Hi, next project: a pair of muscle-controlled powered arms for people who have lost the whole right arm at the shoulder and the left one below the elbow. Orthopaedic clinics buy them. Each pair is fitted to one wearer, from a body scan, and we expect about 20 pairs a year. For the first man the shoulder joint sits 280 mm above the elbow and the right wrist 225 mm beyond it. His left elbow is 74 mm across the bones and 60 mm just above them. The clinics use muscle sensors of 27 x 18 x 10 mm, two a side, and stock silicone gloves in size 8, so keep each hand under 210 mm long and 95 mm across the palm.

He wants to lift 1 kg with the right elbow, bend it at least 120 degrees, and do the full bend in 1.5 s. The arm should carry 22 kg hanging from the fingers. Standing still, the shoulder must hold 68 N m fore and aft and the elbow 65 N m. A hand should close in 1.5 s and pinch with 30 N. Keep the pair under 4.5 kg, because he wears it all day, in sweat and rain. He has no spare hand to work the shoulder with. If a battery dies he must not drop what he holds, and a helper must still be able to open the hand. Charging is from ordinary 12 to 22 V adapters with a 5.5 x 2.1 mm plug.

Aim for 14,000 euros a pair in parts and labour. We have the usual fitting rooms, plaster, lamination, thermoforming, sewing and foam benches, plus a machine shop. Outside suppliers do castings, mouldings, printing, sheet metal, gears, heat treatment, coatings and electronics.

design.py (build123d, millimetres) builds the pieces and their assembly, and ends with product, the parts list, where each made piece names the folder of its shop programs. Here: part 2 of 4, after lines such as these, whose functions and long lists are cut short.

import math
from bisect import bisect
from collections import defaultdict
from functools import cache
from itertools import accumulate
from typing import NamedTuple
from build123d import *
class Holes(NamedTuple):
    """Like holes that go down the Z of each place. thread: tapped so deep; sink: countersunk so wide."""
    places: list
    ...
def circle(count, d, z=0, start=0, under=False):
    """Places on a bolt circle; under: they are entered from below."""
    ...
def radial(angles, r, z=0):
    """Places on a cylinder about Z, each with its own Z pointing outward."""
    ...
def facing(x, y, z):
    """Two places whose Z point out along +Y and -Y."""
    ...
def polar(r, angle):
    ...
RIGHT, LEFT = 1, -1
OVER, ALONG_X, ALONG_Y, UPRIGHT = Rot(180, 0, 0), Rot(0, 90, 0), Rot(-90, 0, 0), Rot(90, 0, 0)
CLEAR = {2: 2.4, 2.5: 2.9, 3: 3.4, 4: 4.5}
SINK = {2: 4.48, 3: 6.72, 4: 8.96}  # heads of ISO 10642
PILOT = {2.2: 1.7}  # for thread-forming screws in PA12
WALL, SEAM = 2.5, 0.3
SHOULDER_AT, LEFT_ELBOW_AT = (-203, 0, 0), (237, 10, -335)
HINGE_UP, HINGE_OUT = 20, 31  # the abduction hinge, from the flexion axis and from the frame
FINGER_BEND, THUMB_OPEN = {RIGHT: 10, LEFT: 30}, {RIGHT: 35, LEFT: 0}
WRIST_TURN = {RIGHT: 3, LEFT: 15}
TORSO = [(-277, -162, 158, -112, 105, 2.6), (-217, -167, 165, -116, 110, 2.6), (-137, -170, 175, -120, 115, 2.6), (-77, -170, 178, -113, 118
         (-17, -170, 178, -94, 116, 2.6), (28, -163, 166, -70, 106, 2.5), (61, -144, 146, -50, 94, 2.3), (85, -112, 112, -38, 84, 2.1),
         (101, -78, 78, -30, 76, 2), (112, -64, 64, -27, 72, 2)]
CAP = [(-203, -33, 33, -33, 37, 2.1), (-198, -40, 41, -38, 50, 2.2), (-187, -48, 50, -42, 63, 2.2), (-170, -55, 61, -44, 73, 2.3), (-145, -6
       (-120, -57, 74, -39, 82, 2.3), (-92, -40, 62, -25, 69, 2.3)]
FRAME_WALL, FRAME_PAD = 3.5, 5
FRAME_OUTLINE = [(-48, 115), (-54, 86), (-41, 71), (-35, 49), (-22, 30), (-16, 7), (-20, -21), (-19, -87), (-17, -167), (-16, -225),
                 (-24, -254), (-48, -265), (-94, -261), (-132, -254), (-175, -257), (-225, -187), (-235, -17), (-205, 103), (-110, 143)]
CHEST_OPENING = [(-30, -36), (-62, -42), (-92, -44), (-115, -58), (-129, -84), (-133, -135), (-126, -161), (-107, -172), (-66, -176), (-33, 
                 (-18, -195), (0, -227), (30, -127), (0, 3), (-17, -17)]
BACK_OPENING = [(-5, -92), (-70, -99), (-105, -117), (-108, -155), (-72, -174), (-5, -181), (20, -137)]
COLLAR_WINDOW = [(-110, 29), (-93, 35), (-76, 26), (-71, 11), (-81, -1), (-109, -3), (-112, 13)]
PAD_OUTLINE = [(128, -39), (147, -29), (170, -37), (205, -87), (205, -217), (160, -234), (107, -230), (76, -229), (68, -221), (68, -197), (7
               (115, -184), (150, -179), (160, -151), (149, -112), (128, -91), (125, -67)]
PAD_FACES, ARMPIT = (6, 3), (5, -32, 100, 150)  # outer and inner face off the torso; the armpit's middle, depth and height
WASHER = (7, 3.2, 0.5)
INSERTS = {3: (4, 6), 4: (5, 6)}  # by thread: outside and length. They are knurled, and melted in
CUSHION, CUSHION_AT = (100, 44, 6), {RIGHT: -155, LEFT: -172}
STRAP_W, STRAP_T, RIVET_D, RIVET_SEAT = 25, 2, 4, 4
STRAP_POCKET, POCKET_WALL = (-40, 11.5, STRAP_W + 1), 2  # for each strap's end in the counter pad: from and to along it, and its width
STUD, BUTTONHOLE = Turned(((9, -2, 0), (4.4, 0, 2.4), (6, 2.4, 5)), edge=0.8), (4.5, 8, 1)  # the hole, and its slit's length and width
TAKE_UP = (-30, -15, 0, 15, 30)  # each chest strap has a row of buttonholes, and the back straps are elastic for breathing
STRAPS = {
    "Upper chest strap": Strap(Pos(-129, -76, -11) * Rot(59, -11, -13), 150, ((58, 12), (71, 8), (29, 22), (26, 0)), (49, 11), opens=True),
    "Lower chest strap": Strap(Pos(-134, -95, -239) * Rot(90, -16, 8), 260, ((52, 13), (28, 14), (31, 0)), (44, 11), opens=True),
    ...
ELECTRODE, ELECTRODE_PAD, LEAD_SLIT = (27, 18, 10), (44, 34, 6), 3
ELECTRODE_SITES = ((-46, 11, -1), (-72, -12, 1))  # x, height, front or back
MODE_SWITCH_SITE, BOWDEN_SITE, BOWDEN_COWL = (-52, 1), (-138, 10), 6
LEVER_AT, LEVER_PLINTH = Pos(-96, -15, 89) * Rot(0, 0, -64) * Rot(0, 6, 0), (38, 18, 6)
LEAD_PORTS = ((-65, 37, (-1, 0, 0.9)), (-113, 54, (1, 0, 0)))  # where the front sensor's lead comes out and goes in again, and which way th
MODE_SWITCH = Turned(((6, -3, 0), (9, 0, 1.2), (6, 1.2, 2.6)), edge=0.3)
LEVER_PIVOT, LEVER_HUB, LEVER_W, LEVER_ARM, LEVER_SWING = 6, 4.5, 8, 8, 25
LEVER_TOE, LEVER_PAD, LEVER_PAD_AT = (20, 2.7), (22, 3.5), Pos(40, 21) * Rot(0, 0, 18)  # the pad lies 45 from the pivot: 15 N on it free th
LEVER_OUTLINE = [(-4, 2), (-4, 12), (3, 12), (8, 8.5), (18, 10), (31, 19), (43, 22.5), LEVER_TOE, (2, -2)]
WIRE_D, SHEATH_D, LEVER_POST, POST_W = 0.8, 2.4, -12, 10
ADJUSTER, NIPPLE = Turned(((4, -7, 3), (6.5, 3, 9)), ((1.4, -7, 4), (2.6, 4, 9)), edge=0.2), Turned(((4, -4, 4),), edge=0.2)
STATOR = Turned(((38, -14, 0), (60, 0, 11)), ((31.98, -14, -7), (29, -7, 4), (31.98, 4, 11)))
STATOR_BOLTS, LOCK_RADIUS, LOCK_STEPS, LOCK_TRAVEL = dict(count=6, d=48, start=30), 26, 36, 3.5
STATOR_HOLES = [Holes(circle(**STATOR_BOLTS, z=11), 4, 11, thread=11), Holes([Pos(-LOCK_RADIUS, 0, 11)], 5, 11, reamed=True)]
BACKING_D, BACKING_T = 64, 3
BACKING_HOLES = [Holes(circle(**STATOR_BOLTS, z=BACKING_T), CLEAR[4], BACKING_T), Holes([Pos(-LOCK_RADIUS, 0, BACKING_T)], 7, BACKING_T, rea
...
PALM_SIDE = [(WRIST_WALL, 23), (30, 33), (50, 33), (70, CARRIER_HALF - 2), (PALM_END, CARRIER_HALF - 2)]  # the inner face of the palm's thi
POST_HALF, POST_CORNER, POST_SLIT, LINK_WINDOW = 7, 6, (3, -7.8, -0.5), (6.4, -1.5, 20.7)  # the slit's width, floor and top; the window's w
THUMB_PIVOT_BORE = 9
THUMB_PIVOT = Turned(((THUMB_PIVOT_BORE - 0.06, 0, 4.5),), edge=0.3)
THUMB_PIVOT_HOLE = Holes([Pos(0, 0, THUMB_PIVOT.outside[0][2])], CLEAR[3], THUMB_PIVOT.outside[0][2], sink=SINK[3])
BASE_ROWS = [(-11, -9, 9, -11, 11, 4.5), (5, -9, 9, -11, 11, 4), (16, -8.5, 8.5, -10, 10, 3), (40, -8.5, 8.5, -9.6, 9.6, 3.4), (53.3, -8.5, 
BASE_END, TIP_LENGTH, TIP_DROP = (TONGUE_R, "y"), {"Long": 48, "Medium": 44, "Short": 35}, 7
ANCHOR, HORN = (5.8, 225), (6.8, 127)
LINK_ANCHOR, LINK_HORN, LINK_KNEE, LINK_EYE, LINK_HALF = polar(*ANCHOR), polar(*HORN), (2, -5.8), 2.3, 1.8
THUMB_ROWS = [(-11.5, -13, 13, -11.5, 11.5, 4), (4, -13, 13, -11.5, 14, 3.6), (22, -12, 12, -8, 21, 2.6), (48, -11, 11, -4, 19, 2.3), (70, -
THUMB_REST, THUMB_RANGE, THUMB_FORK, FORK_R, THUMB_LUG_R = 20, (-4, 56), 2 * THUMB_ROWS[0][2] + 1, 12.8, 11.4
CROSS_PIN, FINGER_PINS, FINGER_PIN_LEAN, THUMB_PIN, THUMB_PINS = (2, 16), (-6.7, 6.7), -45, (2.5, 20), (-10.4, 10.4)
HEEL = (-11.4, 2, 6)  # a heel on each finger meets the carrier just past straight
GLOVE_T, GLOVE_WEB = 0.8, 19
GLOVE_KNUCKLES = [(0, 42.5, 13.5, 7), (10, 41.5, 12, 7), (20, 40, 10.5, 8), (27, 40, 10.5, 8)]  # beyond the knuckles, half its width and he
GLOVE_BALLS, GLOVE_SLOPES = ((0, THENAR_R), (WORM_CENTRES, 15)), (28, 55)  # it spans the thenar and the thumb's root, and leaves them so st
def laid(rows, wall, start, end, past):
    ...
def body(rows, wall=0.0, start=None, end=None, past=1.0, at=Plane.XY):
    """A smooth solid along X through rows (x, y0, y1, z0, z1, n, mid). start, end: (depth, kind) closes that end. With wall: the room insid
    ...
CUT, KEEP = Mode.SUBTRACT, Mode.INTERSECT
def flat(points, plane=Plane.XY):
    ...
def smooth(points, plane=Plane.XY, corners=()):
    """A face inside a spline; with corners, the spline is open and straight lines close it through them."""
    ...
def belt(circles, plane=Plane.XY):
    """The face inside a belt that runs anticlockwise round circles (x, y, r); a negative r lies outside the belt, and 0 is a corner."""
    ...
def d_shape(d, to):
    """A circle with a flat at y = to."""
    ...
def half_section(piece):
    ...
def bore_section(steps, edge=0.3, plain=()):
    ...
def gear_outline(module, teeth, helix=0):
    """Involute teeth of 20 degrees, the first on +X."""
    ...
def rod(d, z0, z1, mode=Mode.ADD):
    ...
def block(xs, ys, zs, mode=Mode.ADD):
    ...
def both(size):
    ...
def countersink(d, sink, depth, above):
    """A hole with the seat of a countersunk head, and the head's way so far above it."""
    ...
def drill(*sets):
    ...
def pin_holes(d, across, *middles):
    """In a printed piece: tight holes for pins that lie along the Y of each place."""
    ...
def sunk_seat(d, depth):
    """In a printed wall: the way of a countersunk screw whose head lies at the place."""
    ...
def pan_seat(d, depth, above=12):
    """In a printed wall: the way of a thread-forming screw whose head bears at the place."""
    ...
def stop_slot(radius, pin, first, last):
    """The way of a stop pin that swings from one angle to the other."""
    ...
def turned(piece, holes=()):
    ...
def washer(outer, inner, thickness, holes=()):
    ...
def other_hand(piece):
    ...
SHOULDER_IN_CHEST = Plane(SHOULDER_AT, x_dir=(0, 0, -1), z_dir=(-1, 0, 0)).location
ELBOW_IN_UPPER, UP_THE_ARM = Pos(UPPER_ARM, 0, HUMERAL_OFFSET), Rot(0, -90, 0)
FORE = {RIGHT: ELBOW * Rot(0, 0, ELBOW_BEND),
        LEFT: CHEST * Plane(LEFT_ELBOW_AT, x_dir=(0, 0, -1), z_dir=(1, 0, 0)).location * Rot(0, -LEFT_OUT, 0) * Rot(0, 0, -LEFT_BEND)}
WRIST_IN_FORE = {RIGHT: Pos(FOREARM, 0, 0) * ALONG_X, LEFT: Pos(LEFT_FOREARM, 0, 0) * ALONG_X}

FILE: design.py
HAND = {side: FORE[side] * WRIST_IN_FORE[side] * Rot(0, 0, WRIST_TURN[side]) * UP_THE_ARM for side in FORE}


# ---------------------------------------------------------------- Chest frame and harness

STANDING = Plane((0, 0, 0), x_dir=(0, 0, 1), z_dir=(0, 1, 0))


@cache
def torso(wall=0.0):
    return body(TORSO, wall, at=STANDING)


@cache
def cap():
    return body(CAP)


def site(start, way, along, skin=None):
    """Where a line from outside meets the torso, or another skin: Z points out of it, and X lies nearest to along."""
    hits = (skin or torso()).find_intersection_points(Axis(start, way))
    at, out = min(hits, key=lambda hit: (hit[0] - Vector(start)).length)
    out = out if out.dot(Vector(way)) < 0 else -out
    return Plane(at, x_dir=Vector(along) - out * out.dot(Vector(along)), z_dir=out).location


@cache
def sites():
    """Seats on the torso. Those inside it face the wearer."""
    return {"electrodes": [site((x, 300 * s, z), (0, -s, 0), (0, 0, 1)) * Pos(0, 0, -7) * OVER for x, z, s in ELECTRODE_SITES],
            "switch": site((MODE_SWITCH_SITE[0], -300, MODE_SWITCH_SITE[1]), (0, 1, 0), (0, 0, 1)),
            "lever": LEVER_AT,
            "ports": [site((x, -300, z), (0, 1, 0), lean, skin=cap() if x < CAP[-1][0] else None) * Rot(0, 60, 0) for x, z, lean in LEAD_PORTS],
            "bowden": site((*BOWDEN_SITE, 200), (0, 0, -1), (1, 0, 0), skin=cap()) * Rot(0, 45, 0),
            RIGHT: site((-300, 0, CUSHION_AT[RIGHT]), (1, 0, 0), (0, 0, 1)) * Pos(0, 0, -6.5) * OVER,
            LEFT: site((300, 0, CUSHION_AT[LEFT]), (-1, 0, 0), (0, 0, 1)) * OVER}


def strap_way(strap):
    """Along a strap's inner face, from its own start: each run's start, its end, and the middle of the bend after it."""
    at, way = Location(), []
    bent = lambda angle: Pos(0, 0, -strap.radius) * Rot(0, angle, 0) * Pos(0, 0, strap.radius)
    for length, angle in strap.runs:
        end = at * Pos(length, 0, 0)
        way.append((at, end, end * bent(angle / 2)))
        at = end * bent(angle)
    return way


def along_strap(strap, left):
    """The place on the strap's inner face that lies so far from its start."""
    for (start, end, _), (length, angle) in zip(strap_way(strap), strap.runs):
        bend = math.radians(angle) * (strap.radius + STRAP_T / 2)
        if left < length:
            return start * Pos(left, 0, 0)
        if left < length + bend:
            return end * Pos(0, 0, -strap.radius) * Rot(0, angle * (left - length) / bend, 0) * Pos(0, 0, strap.radius)
        left -= length + bend


def strap_fixings(strap):
    """The two places on the strap's inner face where it is fastened, X toward the nearer end."""
    return along_strap(strap, strap.fixings[0]) * Rot(0, 0, 180), strap_way(strap)[-1][1] * Pos(-strap.fixings[1], 0, 0)


def rivets(on_frame):
    """Strap and place of each. Both ends of the shoulder strap, and the far end of each other strap, lie under the counter pad."""
    return [(name, strap.start * at) for name, strap in STRAPS.items() for k, at in enumerate(strap_fixings(strap))
            if (k == 0 and name != "Shoulder strap") == on_frame and not (k == 0 and strap.opens)]


def stud_seats():
    return {name: strap.start * strap_fixings(strap)[0] for name, strap in STRAPS.items() if strap.opens}


def buttonhole():
    """Its slit points away from the strap's tail, so that the strap's pull keeps it shut."""
    d, long, wide = BUTTONHOLE
    with BuildSketch(mode=Mode.PRIVATE) as hole:
        Circle(d / 2)
        with Locations((long / 2, 0)):
            SlotOverall(long, wide)
    return hole.sketch.face()


def rivet_places(on_frame):
    return [at for _, at in rivets(on_frame)]


def make_strap(name):
    strap = STRAPS[name]
    way = strap_way(strap)
    with BuildPart() as part:
        with BuildSketch(Plane.XZ):
            with BuildLine():
                spot = lambda at, lift: ((at * Pos(0, 0, lift)).position.X, (at * Pos(0, 0, lift)).position.Z)
                for lift in (0, STRAP_T):
                    for (start, end, middle), after in zip(way, [*way[1:], None]):
                        Line(spot(start, lift), spot(end, lift))
                        if after:
                            ThreePointArc(spot(end, lift), spot(middle, lift), spot(after[0], lift))
                for at in (way[0][0], way[-1][1]):
                    Line(spot(at, 0), spot(at, STRAP_T))
            make_face()
        extrude(amount=STRAP_W / 2, both=True)
        with Locations(*strap_fixings(strap)[strap.opens:]):
            rod(RIVET_D + 0.2, -1, STRAP_T + 1, CUT)
        for off in TAKE_UP * strap.opens:
            extrude(along_strap(strap, strap.fixings[0] + off) * buttonhole(), STRAP_T + 1, both=True, mode=CUT)
    return part.part


def lever_hole():
    return pin_holes(3, 18, sites()["lever"] * Pos(0, 0, LEVER_PIVOT) * Rot(0, 0, 180))


def adjuster_place():
    return sites()["lever"] * Pos(LEVER_POST, 0, LEVER_PIVOT + LEVER_ARM) * Rot(0, -90, 0)


def make_frame():
    at = sites()
    with BuildPart() as room:
        add(body(CAP, FRAME_WALL))
        block((-220, SHOULDER_AT[0] + FRAME_PAD), (-60, 60), (-70, 90), CUT)
        add(torso(FRAME_WALL))
        with Locations(SHOULDER_IN_CHEST):
            rod(BACKING_D + 1, -20, -FRAME_PAD)
    with BuildPart() as part:
        add(torso())
        add(cap())
        with Locations(*rivet_places(True), *stud_seats().values()):
            rod(STRAP_W - 5, -7, 0)
        with BuildSketch(Plane(at["lever"] * Pos(5, 0, 0))):
            RectangleRounded(*LEVER_PLINTH)
        extrude(amount=-28)
        with Locations(at["bowden"]):
            Sphere(BOWDEN_COWL)
        add(room.part, mode=CUT)
        extrude(smooth(FRAME_OUTLINE, Plane.XZ), 150, both=True, mode=KEEP)
        for outline, way in ((CHEST_OPENING, -1), (COLLAR_WINDOW, -1), (BACK_OPENING, 1)):
            extrude(smooth(outline, Plane.XZ), 150, dir=(0, way, 0), mode=CUT)
        # the shoulder joint's face
        with Locations(SHOULDER_IN_CHEST):
            rod(STATOR.outside[0][0] + 0.4, -10, 1, CUT)
            with Locations(*circle(**STATOR_BOLTS)):
                rod(CLEAR[4], -10, 1, CUT)
            with Locations((-LOCK_RADIUS, 0)):
                rod(5.4, -10, 1, CUT)
        # flat seats for electrodes and cushion
        for seats, (length, width, _), depth in ((at["electrodes"], ELECTRODE_PAD, 4.5), ([at[RIGHT]], CUSHION, 4)):
            for seat in seats:
                with BuildSketch(Plane(seat)):
                    RectangleRounded(length, width, 8)
                extrude(amount=-depth)
        with Locations(*at["electrodes"]):
            block(both(ELECTRODE[0] + 0.4), both(ELECTRODE[1] + 0.4), (-3, 1), CUT)
        for seats, d in ((rivet_places(True), RIVET_D + 0.2), (stud_seats().values(), CLEAR[3])):
            with Locations(*seats):
                rod(12, -RIVET_SEAT, 0)
                rod(d, -10, 1, CUT)
                rod(9, -12, -RIVET_SEAT, CUT)
        with Locations(*stud_seats().values()):
            rod(STUD.outside[0][0] + 0.3, STUD.outside[0][1], 1, CUT)
        with Locations(at["switch"]):
            rod(MODE_SWITCH.outside[0][0] + 0.1, -3.2, 1, CUT)
            rod(MODE_SWITCH.outside[1][0] + 0.6, 0, 3, CUT)
        with Locations(*at["ports"], at["bowden"]):
            rod(4, -14, 10, CUT)
        # the chin lever's lugs, and the post that stops its heel and takes the cable's adjuster
        with Locations(at["lever"]):
            for s in (1, -1):
                block((-4.5, 4.5), (s * (LEVER_W / 2 + 0.3), s * 8), (-1, LEVER_PIVOT))
                with Locations(Pos(0, 0, LEVER_PIVOT) * ALONG_Y):
                    rod(9, s * (LEVER_W / 2 + 0.3), s * 8)
            block((LEVER_POST, -LEVER_HUB - 0.3), both(POST_W), (-1, LEVER_PIVOT + 5))
            block((LEVER_POST, LEVER_OUTLINE[0][0]), both(POST_W), (LEVER_PIVOT + 4.6, LEVER_PIVOT + LEVER_ARM + POST_W / 2))
        with Locations(adjuster_place()):
            rod(INSERTS[4][0], -INSERTS[4][1], 0, CUT)
            rod(CLEAR[4], LEVER_POST, 0, CUT)
        drill(lever_hole())
    return part.part


def make_counter_pad():
    y, z, deep, high = ARMPIT
    mouth, end, wide = STRAP_POCKET
    with BuildPart() as part:
        add(torso(-PAD_FACES[0]))
        # a boss roofs each strap's pocket, out to the pad's edge
        for at in rivet_places(False):
            with BuildSketch(Plane(at * Pos(mouth, 0, STRAP_T + RIVET_SEAT))):
                RectangleRounded(end - mouth + POCKET_WALL, wide + 2 * POCKET_WALL, 2 * POCKET_WALL, align=(Align.MIN, Align.CENTER))
            extrude(amount=-14)
        extrude(smooth(PAD_OUTLINE, Plane.XZ), 150, both=True, mode=KEEP)
        add(torso(-PAD_FACES[1]), mode=CUT)
        with BuildSketch(Plane.YZ):
            with Locations((y, z)):
                Ellipse(deep / 2, high / 2)
        extrude(amount=220, mode=CUT)
        with BuildSketch(Plane(sites()[LEFT])):
            RectangleRounded(*CUSHION[:2], 8)
        extrude(amount=-3.8)
        with Locations(*rivet_places(False)):
            rod(12, STRAP_T, STRAP_T + RIVET_SEAT)
            block((mouth, end), both(wide), (-16, STRAP_T), CUT)
            rod(RIVET_D + 0.2, 0, 10, CUT)
            rod(9, STRAP_T + RIVET_SEAT, 14, CUT)
    return part.part


def foam(size, window=None):
    with BuildPart() as part:
        with BuildSketch():
            RectangleRounded(*size[:2], 8)
            if window:
                RectangleRounded(window[0] + 0.4, window[1] + 0.4, 4, mode=CUT)
                Rectangle(size[0], LEAD_SLIT, align=(Align.MIN, Align.CENTER), mode=CUT)
        extrude(amount=size[2])
    return part.part


def make_cushion():
    return foam(CUSHION)


def make_electrode_pad():
    return foam(ELECTRODE_PAD, ELECTRODE)


def make_chin_lever():
    with BuildPart() as part:
        with BuildSketch(Plane(LEVER_PAD_AT * ALONG_Y)):
            Circle(LEVER_PAD[0] / 2)
        extrude(amount=LEVER_PAD[1])
        fillet(part.faces().filter_by(GeomType.PLANE).sort_by(Axis.Y)[-1].edges(), 1.5)
        with BuildSketch():
            Circle(LEVER_HUB)
            add(flat(LEVER_OUTLINE[::-1]))
        extrude(amount=LEVER_W / 2, both=True)
        rod(3.2, *both(LEVER_W), CUT)
        # the nipple's seat, and the wire's way to it
        with Locations((0, LEVER_ARM)):
            rod(NIPPLE.outside[0][0] + 0.2, *both(LEVER_W), CUT)
            block((-6, 0), (-2.6, 1), both(1.4), CUT)
    return part.part


# ---------------------------------------------------------------- Arm shells

RING_IN_UPPER = ELBOW_IN_UPPER * UP_THE_ARM


def ring_screws():
    return [RING_IN_UPPER * at for z in RING_ROWS for at in radial(RING_ANGLES, RING_HEADS, z)]


def wrist_screws(side):
    return [WRIST_IN_FORE[side] * at for angles, z in WRIST_ROWS for at in radial(angles, WRIST_HEADS, z)]


def vent_place():
    return site((VENT_SITE[0], 100, VENT_SITE[1]), (0, -1, 0), (1, 0, 0), skin=body(UPPER_ROWS, start=HOOD)) * Pos(0, 0, -0.4)


def make_upper_arm_shell():
    seat = HUMERAL_SEAT
    with BuildPart() as room:
        add(body(UPPER_ROWS, WALL, start=HOOD))
        # the humeral plate lies in a channel on the outer wall
        block((HUMERAL_KNEE + 5, HUMERAL_END + 2), both(EYE_W + 7), (seat - 4, 50), CUT)
        block((HUMERAL_KNEE, HUMERAL_END + 3), both(EYE_W + 0.4), (seat - 5, seat))
        with Locations(RING_IN_UPPER):
            rod(90, RING_Z - 2, RING_TOP + 3, CUT)
            rod(ARM_RING.outside[1][0] + 0.2, RING_Z - 2, RING_TOP + 3.5)
    with BuildPart() as part:
        add(body(UPPER_ROWS, start=HOOD))
        add(room.part, mode=CUT)
        extrude(flat(HOOD_CUT, Plane.XZ), 40, both=True, mode=CUT)
        with Locations((HINGE_UP, 0, 0)):
            rod(YOKE_D + 3, -30, -3, CUT)
        block((-12, 12), both(2 * CHEEK[1] + 17), (-30, 0), CUT)
        block((-12, 0), both(80), (-30, 0), CUT)
        block((YOKE_Z - HINGE_OUT - 1, 0), both(2 * CHEEK[1] + 3), (0, CHEEK_R + 0.5), CUT)  # the raised arm clears the yoke's end
        with Locations(UPRIGHT):
            rod(17.5, *both(80), CUT)  # access to the friction screw and its lock nut
        with Locations(*(Pos(x, 0, HUMERAL_HEADS) for x in HUMERAL_SCREWS)):
            sunk_seat(4, 7)
        with Locations(*ring_screws()):
            sunk_seat(4, 5)
        with Locations(LEAD_HOLE):
            rod(LEAD_SLEEVE.outside[0][0] + 0.1, -8, 10, CUT)
        with Locations(vent_place()):
            rod(VENT_PLUG.outside[0][0] - 0.4, -5, 0, CUT)
            rod(VENT_PLUG.outside[1][0] + 0.4, 0, 2, CUT)
    return part.part


def panel_places(side):
    """The switch and the charge socket, on the back of a forearm."""
    end = WRIST_IN_FORE[side].position.X
    return [Pos(end - back, -side * r, 0) * Rot(90 * side, 0, 0) for back, r in zip((SWITCH_FROM_WRIST, JACK_FROM_WRIST), PANEL_R[side])]


def board_posts(at, holes):
    return [at * Pos(x, y) for x, y in holes]


def forearm_posts(side):
    return [post for board, at in BOARDS_AT[side].items() for post in board_posts(at, BOARD_HOLES[board])]


def forearm_fittings(side):
    """Left standing in a forearm's room: the collar's seat, the panel's pads, the socket's bracket and the boards' posts."""
    with Locations(WRIST_IN_FORE[side]):
        rod(70, COLLAR_END, 2, CUT)
        rod(COLLAR_D + 0.2, COLLAR_END - 1, 2)
    switch, jack = panel_places(side)
    with Locations(switch):
        block(both(24), both(17), (-SWITCH_PANEL, 10), CUT)
    with Locations(jack):
        rod(16, -3, 10, CUT)
    with Locations(PACK_SOCKET_AT[side]):
        block(both(14), (-15, PACK_SOCKET[1] / 2 + 1.7), (-BRACKET_T, 0), CUT)
    with Locations(*forearm_posts(side)):
        rod(5.5, -40, 0, CUT)


def forearm_holes(side):
    with Locations(*wrist_screws(side)):
        sunk_seat(3, 4)
    switch, jack = panel_places(side)
    with Locations(switch):
        block(*(both(size + 0.2) for size in SWITCH_BODY[:2]), (-4, 1), CUT)
        block(both(21.6), both(15.6), (0, 8), CUT)
    with Locations(jack):
        rod(8.2, -5, 1, CUT)
        rod(11, 0, 8, CUT)
    with Locations(PACK_SOCKET_AT[side]):
        block(*(both(size + 0.2) for size in PACK_SOCKET[:2]), (-BRACKET_T, 0), CUT)
    with Locations(*forearm_posts(side)):
        rod(PILOT[2.2], -7, 0, CUT)


def hatch_seats():
    return [Pos(x, 0, -r) * OVER for x, r in zip(HATCH_SCREWS, HATCH_SEAT)]


def shell_screws():
    return [Pos(x, y, s * SHELL_HEADS) * Rot(90 - 90 * s, 0, 0) for x, y in SHELL_SCREWS for s in (1, -1)]


def make_forearm_shell():
    x0, x1, half = HATCH
    with BuildPart() as room:
        add(body(FOREARM_ROWS, WALL))
        forearm_fittings(RIGHT)
        with Locations(*shell_screws()):
            rod(11, PLATE_Z + PLATE_T - SHELL_HEADS, 10, CUT)
        for x, r in zip((x0 - 2, x1 + 2), HATCH_SEAT):
            block((x - 2, x + 2), both(9), (-r + 6, -50), CUT)
    with BuildPart() as part:
        add(body(FOREARM_ROWS))
        add(room.part, mode=CUT)
        extrude(smooth(EAR_OUTLINE, corners=((-40, -48), (-40, 48))), 50, both=True, mode=CUT)
        with Locations(Rot(0, 0, 180 - ELBOW_RANGE - NOTCH_PAST) * ALONG_X):
            rod(2 * NOTCH_R, RING_Z, 160, CUT)
        block((x0, x1), both(2 * half), (-50, -10), CUT)
        for at, s in zip(hatch_seats(), (1, -1)):
            with Locations(at):
                block((-s * 7, s * 4), both(9), (-6, 0))
                rod(PILOT[2.2], -7, 0, CUT)
        with Locations(*shell_screws()):
            sunk_seat(3, 6)
        forearm_holes(RIGHT)
    return part.part


def cradle(at):
    """Left standing in a cover's room: two lands that the pack is taped to, on the +Z side of at."""
    length, width, height = PACK
    with Locations(at):
        for x in both(length * 0.6):
            block((x - TAPE_L / 2, x + TAPE_L / 2), both(width - height), (height / 2, 40), CUT)


def make_battery_hatch():
    x0, x1, half = HATCH
    with BuildPart() as room:
        add(body(FOREARM_ROWS, WALL))
        cradle(PACK_AT * OVER)
        with Locations(*hatch_seats()):
            rod(8, 0, 20, CUT)
    with BuildPart() as part:
        add(body(FOREARM_ROWS))
        block((x0 + SEAM, x1 - SEAM), both(2 * (half - SEAM)), (-50, -10), KEEP)
        add(room.part, mode=CUT)
        with Locations(*(at * Pos(0, 0, 2) for at in hatch_seats())):
            pan_seat(2.2, 3)
    return part.part


def brim(back=Location(), mode=CUT):
    extrude(back * smooth(BRIM, corners=((-60, 52), (-60, -50))), 60, both=True, mode=mode)


def hump_seats():
    return [HUMP_AT * Pos(x, 0, r) for x, r in zip(HUMP_SCREWS, HUMP_SEATS)]


def make_left_shell():
    x0, x1, half = HUMP_OPENING
    with BuildPart() as room:
        add(body(LEFT_ROWS, WALL))
        forearm_fittings(LEFT)
        with Locations(*SOCKET_SCREWS):
            rod(11, SOCKET_SEAT, 60, CUT)
    with BuildPart() as part:
        add(body(LEFT_ROWS))
        with Locations(*hump_seats()):
            rod(8, -8, 0)
        add(room.part, mode=CUT)
        brim(BRIM_SEAL)
        with Locations(HUMP_AT):
            block((x0, x1), both(2 * half), (15, 60), CUT)
        with Locations(*hump_seats()):
            rod(PILOT[2.2], -9, 0, CUT)
        with Locations(*(at * Pos(0, 0, SOCKET_HEADS) for at in SOCKET_SCREWS)):
            rod(CLEAR[3], -10, 0, CUT)
            rod(6.4, 0, 8, CUT)
        forearm_holes(LEFT)
    return part.part


def make_left_socket():
    tip = (24, "dome")
    with BuildPart() as part:
        add(body(LEFT_ROWS))
        brim(BRIM_LIP, KEEP)
        add(body(SOCKET_ROWS, end=tip))
        with Locations(*SOCKET_SCREWS):
            rod(10, 20, SOCKET_SEAT)
        with Locations(*LEFT_ELECTRODES):
            block(both(ELECTRODE[0] + 5), both(ELECTRODE[1] + 5), (-12, -2))
        add(body(SOCKET_ROWS, 2, end=tip), mode=CUT)
        brim()
        with Locations(*LEFT_ELECTRODES):
            block(both(ELECTRODE[0] + 0.1), both(ELECTRODE[1] + 0.1), (-14, 0), CUT)
        with Locations(*SOCKET_SCREWS):
            rod(INSERTS[3][0], SOCKET_SEAT - INSERTS[3][1] - 0.5, SOCKET_SEAT, CUT)
    return part.part


def make_brim_gasket():
    with BuildPart() as part:
        add(body(LEFT_ROWS))
        brim(BRIM_SEAL, KEEP)
        brim(BRIM_LIP * Pos(-0.2, -0.15, 0))  # squeezed by a sixth
        add(body(LEFT_ROWS, WALL), mode=CUT)
    return part.part


def make_battery_cover():
    with BuildPart() as room:
        add(body(HUMP_ROWS, 2, at=Plane(HUMP_AT)))
        cradle(HUMP_AT * LEFT_PACK_AT)
        with Locations(*hump_seats()):
            rod(8, 0, 20, CUT)
    with BuildPart() as part:
        add(body(HUMP_ROWS, at=Plane(HUMP_AT)))
        add(room.part, mode=CUT)
        add(body(LEFT_ROWS), mode=CUT)
        with Locations(*(at * Pos(0, 0, 2) for at in hump_seats())):
            pan_seat(2.2, 3)
    return part.part


# ---------------------------------------------------------------- Hand covers and fingers

KNUCKLE_AT = Pos(KNUCKLE[0], 0, KNUCKLE[1])
MIDDLE_HOLE, HORN_HOLE = pin_holes(3, 18, Pos(BASE_L, 0, 0)), pin_holes(2, TONGUE_W, Pos(LINK_HORN[0], 0, LINK_HORN[1]))


def cross_pins(ys, lean=0):
    """The middles of the spring pins through a shaft that lies along Y; each pin lies along its Z."""
    return [Pos(0, y, 0) * Rot(0, lean, 0) for y in ys]

FINGER_PIN_HOLES = Holes([at * Pos(0, 0, 11) for at in cross_pins(FINGER_PINS, FINGER_PIN_LEAN)], CROSS_PIN[0], 27, reamed=True)
THUMB_PIN_HOLES = Holes([at * Pos(0, 0, 14) for at in cross_pins(THUMB_PINS)], THUMB_PIN[0], 27, reamed=True)
POST_SPAN = (FINGER_Y["Index"] + TONGUE_W / 2, FINGER_Y["Middle"] - TONGUE_W / 2)
POST_BORES = Holes(facing(KNUCKLE[0], POST_SPAN[0], KNUCKLE[1]), SHAFT_D, POST_SPAN[0] - POST_SPAN[1], reamed=True)
ANCHOR_HOLES = Holes([KNUCKLE_AT * at for finger in ("Index", "Middle") for at in facing(LINK_ANCHOR[0], FINGER_Y[finger] + TONGUE_W / 2, LINK_ANCHOR[1])], 2, TONGUE_W)
EAR_THREADS = Holes(facing(CARRIER_SCREW[0], CARRIER_HALF, CARRIER_SCREW[1]), 3, CARRIER_HALF - CARRIER_EAR[1], thread=CARRIER_HALF - CARRIER_EAR[1])


def nose_holes(side):
    """In the carrier: for the finger drive's screw, and for the thumb drive's pivot."""
    screw, pivot = ([Pos(PALM_END, side * y, z) * ALONG_X] for _, y, z in (FINGER_DRIVE, THUMB_DRIVE))
    return Holes(screw, CLEAR[3], PALM_END - CARRIER_X, sink=SINK[3]), Holes(pivot, THUMB_PIVOT_BORE, PALM_END - CARRIER_X, reamed=True)


def drive_place(which, side):
    x, y, z = which
    return Pos(x, side * y, z) * (OVER if which is THUMB_DRIVE else Location())


def thumb_place(side):
    return drive_place(THUMB_DRIVE, side) * Pos(0, 0, WORM_CENTRES) * Rot(0, -THUMB_REST - THUMB_OPEN[side], 0)


@cache
def hand_body(wall=0.0):
    return body(HAND_ROWS, wall)


def hand_room():
    add(hand_body(HAND_WALL))
    block((WRIST_WALL, CARRIER_X), both(100), both(80), KEEP)


def saddle_split(lift, past):
    """Across the hand: all that lies above the two motors' axes."""
    (_, y0, z0), (_, _, z1) = FINGER_DRIVE, THUMB_DRIVE
    step = y0 + SLEEVE[0] / 2 + past
    return flat([(-50, z0 + lift), (step, z0 + lift), (step, z1 + lift), (50, z1 + lift), (50, 40), (-50, 40)], Plane.YZ.offset(SADDLE[0] - 1))


def sleeve_seats():
    with Locations(*(drive_place(which, RIGHT) * ALONG_X for which in (FINGER_DRIVE, THUMB_DRIVE))):
        rod(SLEEVE[0], SLEEVE[1] - 5, SLEEVE[2], CUT)


def lug_outline(x, play=0):
    """Across a gear case at x: its sleeve, and the lug on the side away from the wheel. play: so much larger is the lug's way."""
    roots, corners = ([(s * y, -z, r + play) for s in (-1, 1)] for y, z, r in ((5.3, 11.7, -2.2), (2, LUG_R - 1, 1)))
    return belt([(0, 0, SLEEVE[0] / 2 - 2 * play), roots[0], *corners, roots[1]], Plane.YZ.offset(x))


def lug_way(which, swing):
    """The finger drive's lug lies in a pocket. The thumb drive's swings in a slot, whose ends stop it."""
    gap = LUG_PLAY if swing else LUG_ROOM
    at, x0, x1, reach = drive_place(which, RIGHT), LUG[0] - gap, LUG[1] + gap, LUG_R + 0.6
    if swing:
        add(at * Solid.revolve(flat([(x0, -1), (x1, -1), (x1, -reach), (x0, -reach)], Plane.XZ), swing, Axis.X), mode=CUT)
    for angle in {0, swing}:
        add(at * Rot(angle, 0, 0) * Solid.extrude(lug_outline(x0, 0.1), (x1 - x0, 0, 0)), mode=CUT)


def nose_place(which, side, beyond=0):
    return drive_place(which, side) * Pos(CASE_END + beyond, 0, 0) * ALONG_X


def thenar_screw(side):
    return drive_place(THUMB_DRIVE, side) * CASE_HOLES[3].places[side == RIGHT] * Pos(0, 0, THENAR_HEAD - CASE_HALF)


def clamp_places(side, lift=0):
    return [Pos(sum(SADDLE) / 2, side * y, z + lift) for y, z in CLAMP_SCREWS]


def carrier_outline(x, play=0):
    return belt([(y, z, r + play) for y, z, r in CARRIER_OUTLINE], Plane.YZ.offset(x))


def link_window():
    wide, sill, top = LINK_WINDOW
    with BuildSketch(Plane.YZ.offset(CARRIER_X), mode=Mode.PRIVATE) as window:
        with Locations((0, (sill + top) / 2)):
            RectangleRounded(wide, top - sill, 1.6)
    return window.sketch


@cache
def make_right_carrier():
    (ear_x, ear_y), (slit, floor, top), length = CARRIER_EAR, POST_SLIT, PALM_END - CARRIER_EAR[0]
    root, corner = PALM_END - KNUCKLE[0], POST_HALF - POST_CORNER
    post = belt([(root, -POST_HALF, 0), (corner, -corner, POST_CORNER), (corner, corner, POST_CORNER), (root, POST_HALF, 0)], Plane.XZ)
    with BuildPart() as part:
        extrude(carrier_outline(ear_x), length, dir=(1, 0, 0))
        block((ear_x, CARRIER_X), both(2 * ear_y), both(80), CUT)
        block((ear_x, CARRIER_X), both(100), (LID_Z - SEAM, 40), CUT)
        extrude(link_window(), length, mode=CUT)
        # a post for each finger, slit for its link
        for y in FINGER_Y.values():
            extrude(Pos(0, y, 0) * KNUCKLE_AT * post, TONGUE_W / 2, both=True)
            with BuildSketch(Plane.YZ.offset(KNUCKLE[0] + floor)):
                with Locations((y, KNUCKLE[1] + top - POST_HALF)):
                    SlotOverall(2 * POST_HALF, slit, rotation=90)
            extrude(amount=POST_HALF - floor, mode=CUT)
        drill(POST_BORES, ANCHOR_HOLES, EAR_THREADS, *nose_holes(RIGHT))
    return part.part


def make_left_carrier():
    return other_hand(make_right_carrier())


def make_thumb_pivot():
    return turned(THUMB_PIVOT, [THUMB_PIVOT_HOLE])


@cache
def make_right_palm():
    with BuildPart() as saddle:
        block(SADDLE, both(100), (-40, 10))
        extrude(saddle_split(0, -2), 20, dir=(1, 0, 0), mode=CUT)
        sleeve_seats()
    with BuildPart() as room:
        hand_room()
        add(saddle.part, mode=CUT)
        # thick sides lead from the carrier's ears past the saddle to the wrist wall
        for s in (1, -1):
            extrude(flat([(x, s * y) for x, y in (*PALM_SIDE, (PALM_END, 50), (WRIST_WALL, 50))]), 40, both=True, mode=CUT)
    with BuildPart() as thenar:
        with Locations(THUMB_DRIVE):
            Sphere(THENAR_R + 0.4, rotation=(0, 90, 0))
        block((SADDLE[1] + 0.5, PALM_END), (0, 50), (-50, LID_Z - 2), KEEP)
        with Locations(THUMB_DRIVE):
            block((-14.5, 30), (0, 40), (-30, THUMB_FORK / 2))  # the thumb swings out beside the index finger
    with BuildPart() as part:
        add(hand_body())
        add(room.part, mode=CUT)
        block((LID_FROM, 110), both(100), (LID_Z, 40), CUT)
        block((PALM_END, 110), both(100), both(80), CUT)
        add(thenar.part, mode=CUT)
        with Locations(Pos(THUMB_DRIVE) * Rot(-90 - OPPOSITION / 2, 0, 0)):
            rod(THENAR_MOUTH, 0, 40, CUT)
        # the carrier's seat
        block((CARRIER_X - SEAM, 110), both(100), (-40, -2), CUT)
        extrude(carrier_outline(CARRIER_EAR[0]), 20, dir=(1, 0, 0), mode=CUT)
        with Locations(*facing(CARRIER_SCREW[0], CARRIER_HEADS, CARRIER_SCREW[1])):
            sunk_seat(3, 4)
        # the wrist shaft's socket
        with Locations(ALONG_X):
            rod(WRIST_SHAFT.outside[-1][0] + 0.2, 0, WRIST_SHAFT.outside[-1][2], CUT)
            rod(30, 0, WRIST_WALL + 0.1, CUT)
            with Locations(*radial(**HAND_SCREWS, r=HAND_HEADS)):
                sunk_seat(3, 9)
        with Locations(*clamp_places(RIGHT)):
            rod(INSERTS[3][0], -INSERTS[3][1] - 2, 0, CUT)
        lug_way(FINGER_DRIVE, 0)
        lug_way(THUMB_DRIVE, OPPOSITION)
    return part.part


def make_left_palm():
    return other_hand(make_right_palm())


def lid_places(lift=0):
    return [Pos(LID_SCREWS[0], s * LID_SCREWS[1], LID_Z + 3 + lift) for s in (1, -1)]


def make_hand_back():
    with BuildPart() as room:
        hand_room()
        with Locations(*lid_places()):
            rod(7, 0, 20, CUT)
    with BuildPart() as part:
        add(hand_body())
        block((LID_FROM + SEAM, PALM_END), both(100), (LID_Z, 40), KEEP)
        add(room.part, mode=CUT)
        extrude(carrier_outline(CARRIER_X - SEAM, CARRIER_PLAY), 20, dir=(1, 0, 0), mode=CUT)
        with Locations(*lid_places(2)):
            pan_seat(2.2, 3)
    return part.part


@cache
def make_right_clamp():
    (solid, _), (sprung, _) = CLAMP_SCREWS
    with BuildPart() as part:
        with BuildSketch(Plane.XY.offset(LID_Z + 0.5)):
            with Locations((sum(SADDLE) / 2, (solid + sprung) / 2)):
                RectangleRounded(SADDLE[1] - SADDLE[0], sprung - solid + 2 * CLAMP_END, CLAMP_END + 1)
        extrude(amount=-30)
        extrude(saddle_split(CLAMP_GAP, 0.2), 20, dir=(1, 0, 0), mode=KEEP)
        with Locations(clamp_places(RIGHT)[0]):
            rod(7, 0, CLAMP_GAP)
        with Locations(*lid_places()):
            rod(7, -3, 0)
            rod(PILOT[2.2], -6, 0, CUT)
        # arms and posts for the board
        for x, y in MOTOR_BOARD_HOLES:
            with Locations(HAND_BOARD_AT * Pos(0, y, 0)):
                block((0, x), both(5.5), (-4.2, -2))
                with Locations((x, 0)):
                    rod(5.5, -5.4, 0)
                    rod(PILOT[2.2], -6, 0, CUT)
        sleeve_seats()
        with Locations(*clamp_places(RIGHT, CLAMP_HEADS)):
            rod(CLEAR[3], -CLAMP_HEADS, 0, CUT)
        # each washer lies in a half-round niche, whose sides brace its ear
        for at, s in zip(clamp_places(RIGHT, CLAMP_HEADS), (-1, 1)):
            with Locations(at):
                rod(WASHER[0] + 0.4, 0, 25, CUT)
                block(both(20), (0, s * 10), (0, 25), CUT)
        lug_way(THUMB_DRIVE, OPPOSITION)
    return part.part


def make_left_clamp():
    return other_hand(make_right_clamp())


@cache
def make_right_thenar():
    with BuildPart() as palm:
        add(hand_body())
        with Locations(THUMB_DRIVE):
            block((-8, 30), (0, 40), (-30, 10.5), CUT)  # here it closes the palm's notch
    with BuildPart() as part:
        with Locations(THUMB_DRIVE):
            Sphere(THENAR_R, rotation=(0, 90, 0))
        add(palm.part, mode=CUT)
        with Locations(drive_place(THUMB_DRIVE, RIGHT)):
            block((SADDLE[1] + 1 - THUMB_DRIVE[0], CASE_END - SEAM), (-40, -THUMB_FORK / 2), both(80), KEEP)
            # it lies on the gear case's side, and a lip round the case's edge keys it
            block((-8, CASE_END - SEAM), (-15, -CASE_HALF), (-CASE_TOP - 2, 2))
            block((-8, CASE_END - SEAM), (-15, -4), (-CASE_TOP - 2, -CASE_TOP))
            with Locations(Pos(0, 0, WORM_CENTRES) * UPRIGHT):
                rod(AXLE_D + 0.5, 0, 30, CUT)  # the thumb's axle goes in here
        with Locations(thenar_screw(RIGHT)):
            countersink(CLEAR[2], SINK[2], THENAR_HEAD - CASE_HALF, 20)
    return part.part


def make_left_thenar():
    return other_hand(make_right_thenar())


def thumb_lug():
    """Inside the fork: its two flanks meet the top of the gear case's ears at the ends of the thumb's travel"""
    middle, half = 90 - THUMB_REST - sum(THUMB_RANGE) / 2, (THUMB_RANGE[1] - THUMB_RANGE[0]) / 2
    apex = Vector(polar((EAR_TOP - WORM_CENTRES + STOP_PLAY / 4) / math.cos(math.radians(half)), middle))
    return flat([apex, *(apex + Vector(polar(10, middle + s * (90 - half))) for s in (-1, 1))])


def digit(rows, off=0, end=(8, "dome")):
    """A finger's or thumb's body, with a barrel at its root; off: so much larger all round."""
    ends = {0: -off, len(rows) - 1: off}
    rows = [(x + ends.get(k, 0), y0 - off, y1 + off, z0 - off, z1 + off, n) for k, (x, y0, y1, z0, z1, n) in enumerate(rows)]
    return body(rows, start=(-rows[0][0], "y"), end=(end[0] + off, end[1]))


def make_thumb():
    with BuildPart() as part:
        add(digit(THUMB_ROWS))
        # its fork straddles the gear case
        with BuildSketch(Plane.XZ):
            Circle(FORK_R)
            add(thumb_lug(), mode=CUT)
            Circle(THUMB_LUG_R)
            add(flat([(0, 0), polar(30, 105), (-30, 0), (-30, -30), polar(34, -THUMB_REST - 8)]))
        extrude(amount=CASE_HALF + 0.3, both=True, mode=CUT)
        with Locations(ALONG_Y):
            rod(AXLE_D + 0.15, *both(THUMB_FORK), CUT)
        drill(THUMB_PIN_HOLES)
    return part.part


def pocket(radius, way):
    """The room of a finger joint: round toward the back of the finger, straight toward the palm, and open on the side away from way."""
    return Face(Wire([Edge.make_three_point_arc(*((way * x, y) for x, y in (polar(radius, 0), polar(radius, 35), polar(radius, 68)))),
                      *Wire.make_polygon([(way * x, y) for x, y in (polar(radius, 68), (polar(radius, 68)[0], 15), (-15, 15), (-15, -15), (radius, -15), (radius, 0))], close=False).edges()]))


def make_finger_base():
    with BuildPart() as part:
        add(digit(BASE_ROWS, end=BASE_END))
        block((HEEL[0], 0), both(15), HEEL[1:])
        extrude(Plane.XZ * pocket(POST_HALF + 1, 1), FORK_W / 2, both=True, mode=CUT)
        extrude(Pos(BASE_L, 0, 0) * (Plane.XZ * pocket(TONGUE_R + 0.4, -1)), FORK_W / 2, both=True, mode=CUT)
        block((0, BASE_L), both(LINK_SLOT), (-15, 7.4), CUT)
        # the link's anchor pin goes in through this slot
        with BuildSketch(Plane.XZ):
            SlotArc(Edge.make_three_point_arc(*(polar(ANCHOR[0], ANCHOR[1] + a) for a in (8, 20, 32))), 2.4)
        extrude(amount=12, both=True, mode=CUT)
        with Locations(ALONG_Y):
            rod(SHAFT_D + 0.15, *both(24), CUT)
        drill(MIDDLE_HOLE, FINGER_PIN_HOLES)
    return part.part


def tip_rows(size):
    length, r = TIP_LENGTH[size], TONGUE_R
    return [(-r, -8.5, 8.5, -r, r, 3.4), (5, -8.5, 8.5, -r, r, 3.4), (length * 0.42, -8.3, 8.3, -9.5, 8, 2.5),
            (length - 14, -8, 8, -7.5 - TIP_DROP * 0.68, 7.5 - TIP_DROP * 0.68, 2.3), (length, -7.6, 7.6, -7 - TIP_DROP, 7 - TIP_DROP, 2.2)]


def make_fingertip(size):
    r = TONGUE_R
    with BuildPart() as part:
        add(digit(tip_rows(size)))
        for s in (1, -1):
            extrude(Plane.XZ.offset(s * TONGUE_W / 2) * pocket(r + 0.4, 1), 10, dir=(0, -s, 0), mode=CUT)
        block((-12, 2.5), both(LINK_SLOT), both(24), CUT)
        with Locations(ALONG_Y):
            rod(3.2, *both(12), CUT)
        drill(HORN_HOLE)
    return part.part


# ---------------------------------------------------------------- Gloves


def stretched(x, ovals):
    """The outline across X of a skin that is stretched round ovals (y, z, half width, half height, fullness)."""
    def reach(u, v):
        each = [y * u + z * v + math.copysign((abs(a * u) ** (n / (n - 1)) + abs(b * v) ** (n / (n - 1))) ** (1 - 1 / n), a) for y, z, a, b, n in ovals]
        return math.log(sum(map(math.exp, each)))
    (y, a), (z, b) = (((reach(u, v) - reach(-u, -v)) / 2, (reach(u, v) + reach(-u, -v)) / 2) for u, v in ((1, 0), (0, 1)))
    tangents = [(u, v, reach(u, v) - y * u - z * v) for u, v in (polar(1, angle) for angle in range(360))]
    points = []
    for c, s in (polar(1, 90 + 10 * k) for k in range(36)):
        share = 1 / max((a * c * u + b * s * v) / far for u, v, far in tangents)
        points.append(Vector(x, y + a * c * share, z + b * s * share))
    return Wire([Edge.make_spline(points, periodic=True, parameters=list(range(len(points) + 1)))])


@cache
def glove_hand(side, off):
    """From the cuff to past the fingers' web: the room in the glove, or with off its outside."""
    bend, (x0, y0, z0) = math.radians(FINGER_BEND[side]), THUMB_DRIVE
    rows = [(KNUCKLE[0] + x, -wide, wide, *(KNUCKLE[1] - x * math.tan(bend) + s * high / math.cos(bend * (x > 0)) for s in (-1, 1)), n) for x, wide, high, n in GLOVE_KNUCKLES]

    def ball(x, down, r):
        far, slope = abs(x - x0), math.radians(GLOVE_SLOPES[x > x0])
        size = math.sqrt(r * r - far * far) if far < r * math.sin(slope) else (r - far * math.sin(slope)) / math.cos(slope)
        return side * y0, z0 - down, size, size, 2

    return Solid.make_loft([stretched(x, [(0, mid, wide + off, top - mid + off, n), *(ball(x, down, r + off) for down, r in GLOVE_BALLS)])
                            for x, _, wide, _, top, (n, _), mid in laid(HAND_ROWS[:-1] + rows, 0, None, None, 0)])


def middle_joint(side, share):
    """The middle joints' axis, with X along the base (0), along the tip (1), or between them."""
    return KNUCKLE_AT * Rot(0, FINGER_BEND[side], 0) * Pos(BASE_L, 0, 0) * Rot(0, share * finger_pose(FINGER_BEND[side])[0], 0)


def beyond(at, mode):
    with Locations(at):
        block((0, 200), both(200), both(200), mode)


def make_glove_palm(side):
    with BuildPart() as part:
        add(glove_hand(side, GLOVE_T))
        add(glove_hand(side, 0), mode=CUT)
        beyond(KNUCKLE_AT, CUT)
        add(thumb_place(side) * digit(THUMB_ROWS), mode=CUT)
    return part.part


def make_glove_knuckles(side):
    bent = KNUCKLE_AT * Rot(0, FINGER_BEND[side], 0)
    web, bases = bent * Pos(GLOVE_WEB, 0, 0), [Pos(0, y, 0) * bent for y in FINGER_Y.values()]
    with BuildPart() as room:
        add(glove_hand(side, 0))
        beyond(web * Pos(-GLOVE_T, 0, 0), CUT)
    with BuildPart() as fingers:
        with Locations(*bases):
            add(digit(BASE_ROWS, GLOVE_T, BASE_END))
        beyond(web, KEEP)
        beyond(middle_joint(side, 0.5), CUT)
    with BuildPart() as part:
        add(glove_hand(side, GLOVE_T))
        beyond(KNUCKLE_AT, KEEP)
        beyond(web, CUT)
        add(room.part, mode=CUT)
        add(fingers.part)
        with Locations(*bases):
            add(digit(BASE_ROWS, end=BASE_END), mode=CUT)
    return part.part


def make_glove_tip(side, size):
    with BuildPart() as part:
        with Locations(middle_joint(side, 1)):
            add(digit(tip_rows(size), GLOVE_T))
            add(digit(tip_rows(size)), mode=CUT)
        beyond(middle_joint(side, 0.5), KEEP)
    return part.part


def make_glove_thumb(side):
    with BuildPart() as part:
        add(thumb_place(side) * digit(THUMB_ROWS, GLOVE_T))
        add(glove_hand(side, GLOVE_T), mode=CUT)
        add(thumb_place(side) * digit(THUMB_ROWS), mode=CUT)
    return part.part


# ---------------------------------------------------------------- Shoulder joint, turntable and elbow


def make_stator():
    radius, angle = FLEXION_PIN
    with BuildPart() as part:
        revolve(half_section(STATOR), Axis.Z)
        with BuildSketch(Plane.XY.offset(STATOR.outside[1][2])):
            stop_slot(radius, FLEXION_PIN_D, *(angle + end for end in FLEXION_RANGE))
        extrude(amount=-FLEXION_GROOVE, mode=CUT)
        drill(*STATOR_HOLES)
    return part.part


def make_backing_disc():
    return washer(BACKING_D, STATOR.outside[0][0] + 0.4, BACKING_T, BACKING_HOLES)


def make_sheath_stop():
    return turned(SHEATH_STOP)


def make_spindle():
    return turned(SPINDLE, SPINDLE_HOLES)


def make_lock_ring():
    return washer(*LOCK_RING, LOCK_RING_T, LOCK_RING_HOLES)


def make_plunger():
    return turned(PLUNGER, [PLUNGER_THREAD])


def make_lock_spring():
    return washer(LOCK_SPRING["outer"], LOCK_SPRING["outer"] - 2 * LOCK_SPRING["wire"], LOCK_SPRING["fitted_length"])


def make_ring_nut():
    return turned(RING_NUT, RING_NUT_HOLES)


HINGE_IN_YOKE = Pos(-HINGE_UP, 0, HINGE_OUT) * ALONG_Y * Rot(0, 0, -90)


def make_yoke():
    top = -HINGE_UP - CHEEK_R
    with BuildPart() as part:
        extrude(belt([(0, 0, YOKE_D / 2), (top, CHEEK[1], 0), (top, -CHEEK[1], 0)], Plane.XY.offset(YOKE_Z)), YOKE_T, dir=(0, 0, 1))
        cheek = belt([(-HINGE_UP, HINGE_OUT, CHEEK_R), (top, YOKE_Z, 0), (top + 2 * CHEEK_R, YOKE_Z, 0)])
        for s in (1, -1):
            extrude(Plane.XZ.offset(s * CHEEK[0]) * cheek, CHEEK[1] - CHEEK[0], dir=(0, -s, 0))
        rod(YOKE_BORE, YOKE_Z, YOKE_Z + YOKE_T, CUT)
        with BuildSketch(Plane(HINGE_IN_YOKE)):
            Circle(CHEEK_BORE[0] / 2)
            Rectangle(2 * CHEEK_R, 2 * CHEEK_BORE[1], mode=KEEP)
        extrude(amount=CHEEK[1] + 1, both=True, mode=CUT)
        drill(*YOKE_HOLES)
    return part.part


def make_friction_bush():
    with BuildPart() as part:
        revolve(half_section(FRICTION_BUSH), Axis.Z)
        block(both(20), both(2 * BUSH_FLAT), FRICTION_BUSH.inside[0][1:], KEEP)
    return part.part


def make_keyed_washer():
    outer, bore, thickness = KEYED_WASHER
    with BuildPart() as part:
        rod(outer, 0, thickness)
        extrude(d_shape(bore, STUD_FLAT[0] + 0.1), thickness, both=True, mode=CUT)
    return part.part


def make_humeral_plate():
    high, (belly, low) = HUMERAL_SEAT, (HUMERAL_SEAT - t for t in HUMERAL_T)
    outline = [(0, 0, EYE_R), HUMERAL_STOPS[1], (HUMERAL_SCREWS[0] + 2, belly - 30, -30), (HUMERAL_END - 1, low + 1, 1), (HUMERAL_END - 1, high - 1, 1),
               (HUMERAL_KNEE + 2, high - 12, 12), HUMERAL_STOPS[0]]
    with BuildPart() as part:
        extrude(belt(outline), EYE_W / 2, both=True)
        revolve(bore_section(((EYE_CONE[::-1], -EYE_W / 2, 0), (EYE_CONE, 0, EYE_W / 2)), edge=0), Axis.Z, mode=CUT)
        drill(*HUMERAL_HOLES)
    return part.part


def make_arm_ring():
    with BuildPart() as part:
        revolve(half_section(ARM_RING), Axis.Z)
        with BuildSketch(Plane.XY.offset(RING_Z)):
            stop_slot(STOP_RADIUS, HUMERAL_PIN_D, -HUMERAL_RANGE, HUMERAL_RANGE)
        extrude(amount=3, both=True, mode=CUT)
        drill(*ARM_RING_HOLES)
    return part.part


def make_turntable():
    return flatted(TURNTABLE, *STUD_FLAT, STUD_TOP, TURNTABLE_HOLES)


def make_friction_ring():
    return washer(*FRICTION_RING)


def make_thrust_washer():
    return washer(*THRUST_WASHER)


def barrel_outline():
    with BuildSketch() as outline:
        Circle(BARREL_R)
        Rectangle(NECK_Z, NECK_W, align=(Align.MAX, Align.CENTER))
        fillet(outline.vertices().filter_by(lambda v: abs(abs(v.Y) - NECK_W / 2) < 0.01 and v.X > 1 - NECK_Z), NECK_FILLET)
    return outline.sketch


def cable_slot():
    wide, _, long = CABLE_SLOT
    with BuildSketch(Plane.YZ.offset(-NECK_Z)) as slot:
        with Locations((0, -long / 2)):
            SlotCenterToCenter(long, wide, rotation=90)
    return slot.sketch


def make_elbow_body():
    with BuildPart() as part:
        extrude(barrel_outline(), BARREL_W / 2, both=True)
        revolve(bore_section(BARREL_BORES, plain=BARREL_WEBS), Axis.Z, mode=CUT)
        extrude(cable_slot(), CABLE_SLOT[1], dir=(1, 0, 0), mode=CUT)
        drill(*BARREL_HOLES, END_PIN_HOLES)
    return part.part


def sector_outline():
    first, last = SECTOR_SPAN
    with BuildSketch() as outline:
        with BuildLine():
            for r in (BARREL_R, SECTOR_R):
                CenterArc((0, 0), r, first, last - first)
            for angle in SECTOR_SPAN:
                Line(polar(BARREL_R, angle), polar(SECTOR_R, angle))
        make_face()
    return outline.sketch


def make_lock_sector():
    with BuildPart() as part:
        extrude(sector_outline(), SECTOR_W / 2, both=True)
        drill(*SECTOR_HOLES)
    return part.part


def make_elbow_cap():
    return turned(ELBOW_CAP, ELBOW_CAP_HOLES)


def make_output_hub():
    return turned(OUTPUT_HUB, OUTPUT_HUB_HOLES)


def make_idler_hub():
    return turned(IDLER_HUB, IDLER_HUB_HOLES)


def flatted(piece, to, z0, z1, holes=()):
    with BuildPart() as part:
        revolve(half_section(piece), Axis.Z)
        block(both(20), (to, to + 5), (z0, z1), CUT)
        drill(*holes)
    return part.part


def make_rotor_shaft():
    return flatted(ROTOR_SHAFT, ROTOR_FLAT, *ROTOR_SHAFT.outside[-1][1:], ROTOR_SHAFT_HOLES)


def plate_holes(outer):
    """The two side plates differ in the face that is countersunk."""
    hub, lock, shell = PLATE_HOLES
    return hub, lock if outer else lock._replace(places=[at * Pos(0, 0, -PLATE_T) * OVER for at in lock.places]), shell


def make_side_plate(outer):
    with BuildPart() as part:
        extrude(belt(PLATE_OUTLINE), PLATE_T, dir=(0, 0, 1))
        rod(PLATE_BORE, 0, PLATE_T, CUT)
        drill(*plate_holes(outer))
    return part.part


def block_outline():
    x0, x1, wide = BLOCK_BOSS
    with BuildSketch() as outline:
        with Locations(((x0 + BLOCK_ARMS) / 2, 0)):
            Rectangle(BLOCK_ARMS - x0, 2 * PLATE_Z)
        with Locations(((x0 + x1) / 2, 0)):
            Rectangle(x1 - x0, wide)
        with Locations(BLOCK_FOOT):
            Rectangle(BLOCK_ARMS - BLOCK_FOOT[0], PLATE_Z + BLOCK_FOOT[1], align=(Align.MIN, Align.MAX))
        fillet(outline.vertices().filter_by(lambda v: min(abs(v.X - x) for x in (x0, BLOCK_ARMS)) < 0.01 and abs(v.Y) < wide), 4.2)
    return outline.sketch


def bolt_slot():
    with BuildSketch() as slot:
        with Locations((BOLT_PIN_R + BOLT_TRAVEL / 2, 0)):
            SlotOverall(BOLT_TRAVEL + BOLT_SLOT, BOLT_SLOT)
    return slot.sketch


def make_lock_block():
    with BuildPart() as part:
        extrude(block_outline(), BLOCK_T / 2, both=True)
        extrude(bolt_slot(), BLOCK_T, both=True, mode=CUT)
        drill(*BLOCK_HOLES)
    return part.part

def make_lock_bolt():
    return turned(LOCK_BOLT, LOCK_BOLT_HOLES)


# ---------------------------------------------------------------- Wrist and hand drives


def make_wrist_housing():
    return turned(WRIST_HOUSING, WRIST_HOUSING_HOLES)


def make_wrist_shaft():
    return turned(WRIST_SHAFT, WRIST_SHAFT_HOLES)


def make_wrist_wheel():
    (_, z0, z1), (hub, _, end) = WRIST_WHEEL.outside
    with BuildPart() as part:
        extrude(Plane.XY.offset(z0) * gear_outline(SPUR_MODULE, WHEEL_TEETH), z1 - z0, dir=(0, 0, 1))
        rod(hub, z1, end)
        revolve(bore_section(WRIST_WHEEL.inside, WRIST_WHEEL.edge), Axis.Z, mode=CUT)
    return part.part


def make_wrist_pinion():
    with BuildPart() as part:
        extrude(Plane.XY.offset(SPUR_Z[0]) * gear_outline(SPUR_MODULE, PINION_TEETH), SPUR_Z[1] - SPUR_Z[0], dir=(0, 0, 1))
        revolve(half_section(PINION._replace(outside=((*PINION.outside[0][:2], PINION.outside[-1][2]),))), Axis.Z)
        extrude(d_shape(*PINION_BORE), 30, both=True, mode=CUT)
    return part.part


def bridge_outline():
    with BuildSketch(Plane.XY.offset(GEAR_ROOM[0]), mode=Mode.PRIVATE) as outline:
        Circle(BRIDGE_R)
        split(bisect_by=Plane.YZ.offset(BRIDGE_CHORD), keep=Keep.BOTTOM)
        fillet(outline.vertices(), 1.5)
        Circle(BRIDGE_RELIEF, mode=CUT)  # it passes the wheel's teeth on its way in
    return outline.sketch


def make_pinion_bridge():
    with BuildPart() as part:
        extrude(bridge_outline(), BRIDGE_H)
        block((-BRIDGE_R, 0), both(BRIDGE_SPAN), (GEAR_ROOM[0], BRIDGE_Z[0]), CUT)
        drill(*BRIDGE_HOLES)
    return part.part


def make_motor_plate():
    return turned(MOTOR_PLATE, MOTOR_PLATE_HOLES)


def wheel_slot(length, floor):
    with BuildSketch(Plane.XY.offset(floor), mode=Mode.PRIVATE) as slot:
        RectangleRounded(length, *WHEEL_SLOT)
    return slot.sketch


def make_gear_case():
    d, x0, x1 = SLEEVE
    with BuildPart() as part:
        with Locations(ALONG_X):
            rod(d, x0, x1)
        extrude(lug_outline(LUG[0]), LUG[1] - LUG[0], dir=(1, 0, 0))
        block((x1, CASE_END), both(2 * CASE_HALF), both(2 * CASE_TOP))
        block((x1, -x1), both(2 * CASE_HALF), (0, EAR_TOP))
        revolve(ALONG_X * bore_section(CASE_BORES, plain=CASE_BORES[-1][:1]), Axis.X, mode=CUT)
        for step in WHEEL_SLOTS:
            extrude(wheel_slot(*step), EAR_TOP, mode=CUT)
        drill(*CASE_HOLES)
    return part.part


def make_motor_flange():
    return turned(MOTOR_FLANGE, MOTOR_FLANGE_HOLES)


def make_worm_bush():
    return turned(WORM_BUSH)


def make_axle_bush():
    return turned(AXLE_BUSH)


def make_worm():
    """One right-handed start; the groove passes +X at z = 0."""
    root, out = WORM_ROOT / 2, WORM.outside[2][0] / 2 + 0.3
    wide = WORM_GAP / 2 + (out - root) * math.tan(math.radians(20))
    groove = Solid.sweep(flat([(root, -WORM_GAP / 2), (out, -wide), (out, wide), (root, WORM_GAP / 2)], Plane.XZ), Wire([Edge.make_helix(WORM_LEAD, WORM_LEAD, root)]), is_frenet=True)
    with BuildPart() as part:
        revolve(half_section(WORM), Axis.Z)
        for turn in range(-3, 3):
            add(Pos(0, 0, (turn - 0.25) * WORM_LEAD) * Rot(0, 0, -90) * groove, mode=CUT)
        drill(*WORM_HOLES)
    return part.part


def wheel_gap(z):
    """The gap on +X that the worm sweeps out in the wheel's plane z, where its thread is a rack with bent flanks."""
    pitch, root, rim = WORM_WHEEL_PITCH_D / 2, WORM_CENTRES - math.sqrt(GAP_FLOOR_R ** 2 - z * z), WORM_WHEEL.outside[0][0] / 2 + 0.12

    def passes(radius, angle, s):
        x, y = polar(radius, angle)
        half = WORM_LEAD / 4 + BACKLASH / 2 + (WORM_CENTRES - pitch - math.hypot(WORM_CENTRES - x, z)) * math.tan(math.radians(20))
        return angle + math.degrees((WORM_LEAD * math.atan2(z, WORM_CENTRES - x) / math.tau + s * half - y) / pitch)

    def flank(radius, s):
        reach = math.degrees(math.acos(root / radius))
        return Vector(*polar(radius, s * max(s * passes(radius, reach * k / 40, s) for k in range(-40, 41))), z)

    near, far = ([flank(root + share * (rim - root), s) for share in (0.01, 0.2, 0.45, 0.7, 1)] for s in (-1, 1))
    top = Vector(*polar(rim, sum(math.degrees(math.atan2(end.Y, end.X)) for end in (near[-1], far[-1])) / 2), z)
    return Wire([Edge.make_line(far[0], near[0]), Edge.make_spline(near, parameters=range(5)), Edge.make_three_point_arc(near[-1], top, far[-1]), Edge.make_spline(far[::-1], parameters=range(5))])


def make_worm_wheel():
    gap = Solid.make_loft([wheel_gap((WORM_WHEEL_W + 0.2) * k / 8) for k in range(-4, 5)])
    with BuildPart() as part:
        revolve(half_section(WORM_WHEEL), Axis.Z)
        Torus(WORM_CENTRES, THROAT_R, mode=CUT)
        with PolarLocations(0, WORM_TEETH, 180 / WORM_TEETH):
            add(gap, mode=CUT)
    return part.part


def make_axle():
    return turned(AXLE, AXLE_HOLES)


def shaft_holes(pins, d, across):
    return Holes([UPRIGHT.inverse() * at * Pos(0, 0, across / 2) for at in pins], d, across)


THUMB_AXLE_HOLES = [shaft_holes(cross_pins(THUMB_PINS), THUMB_PIN[0], AXLE_D)]
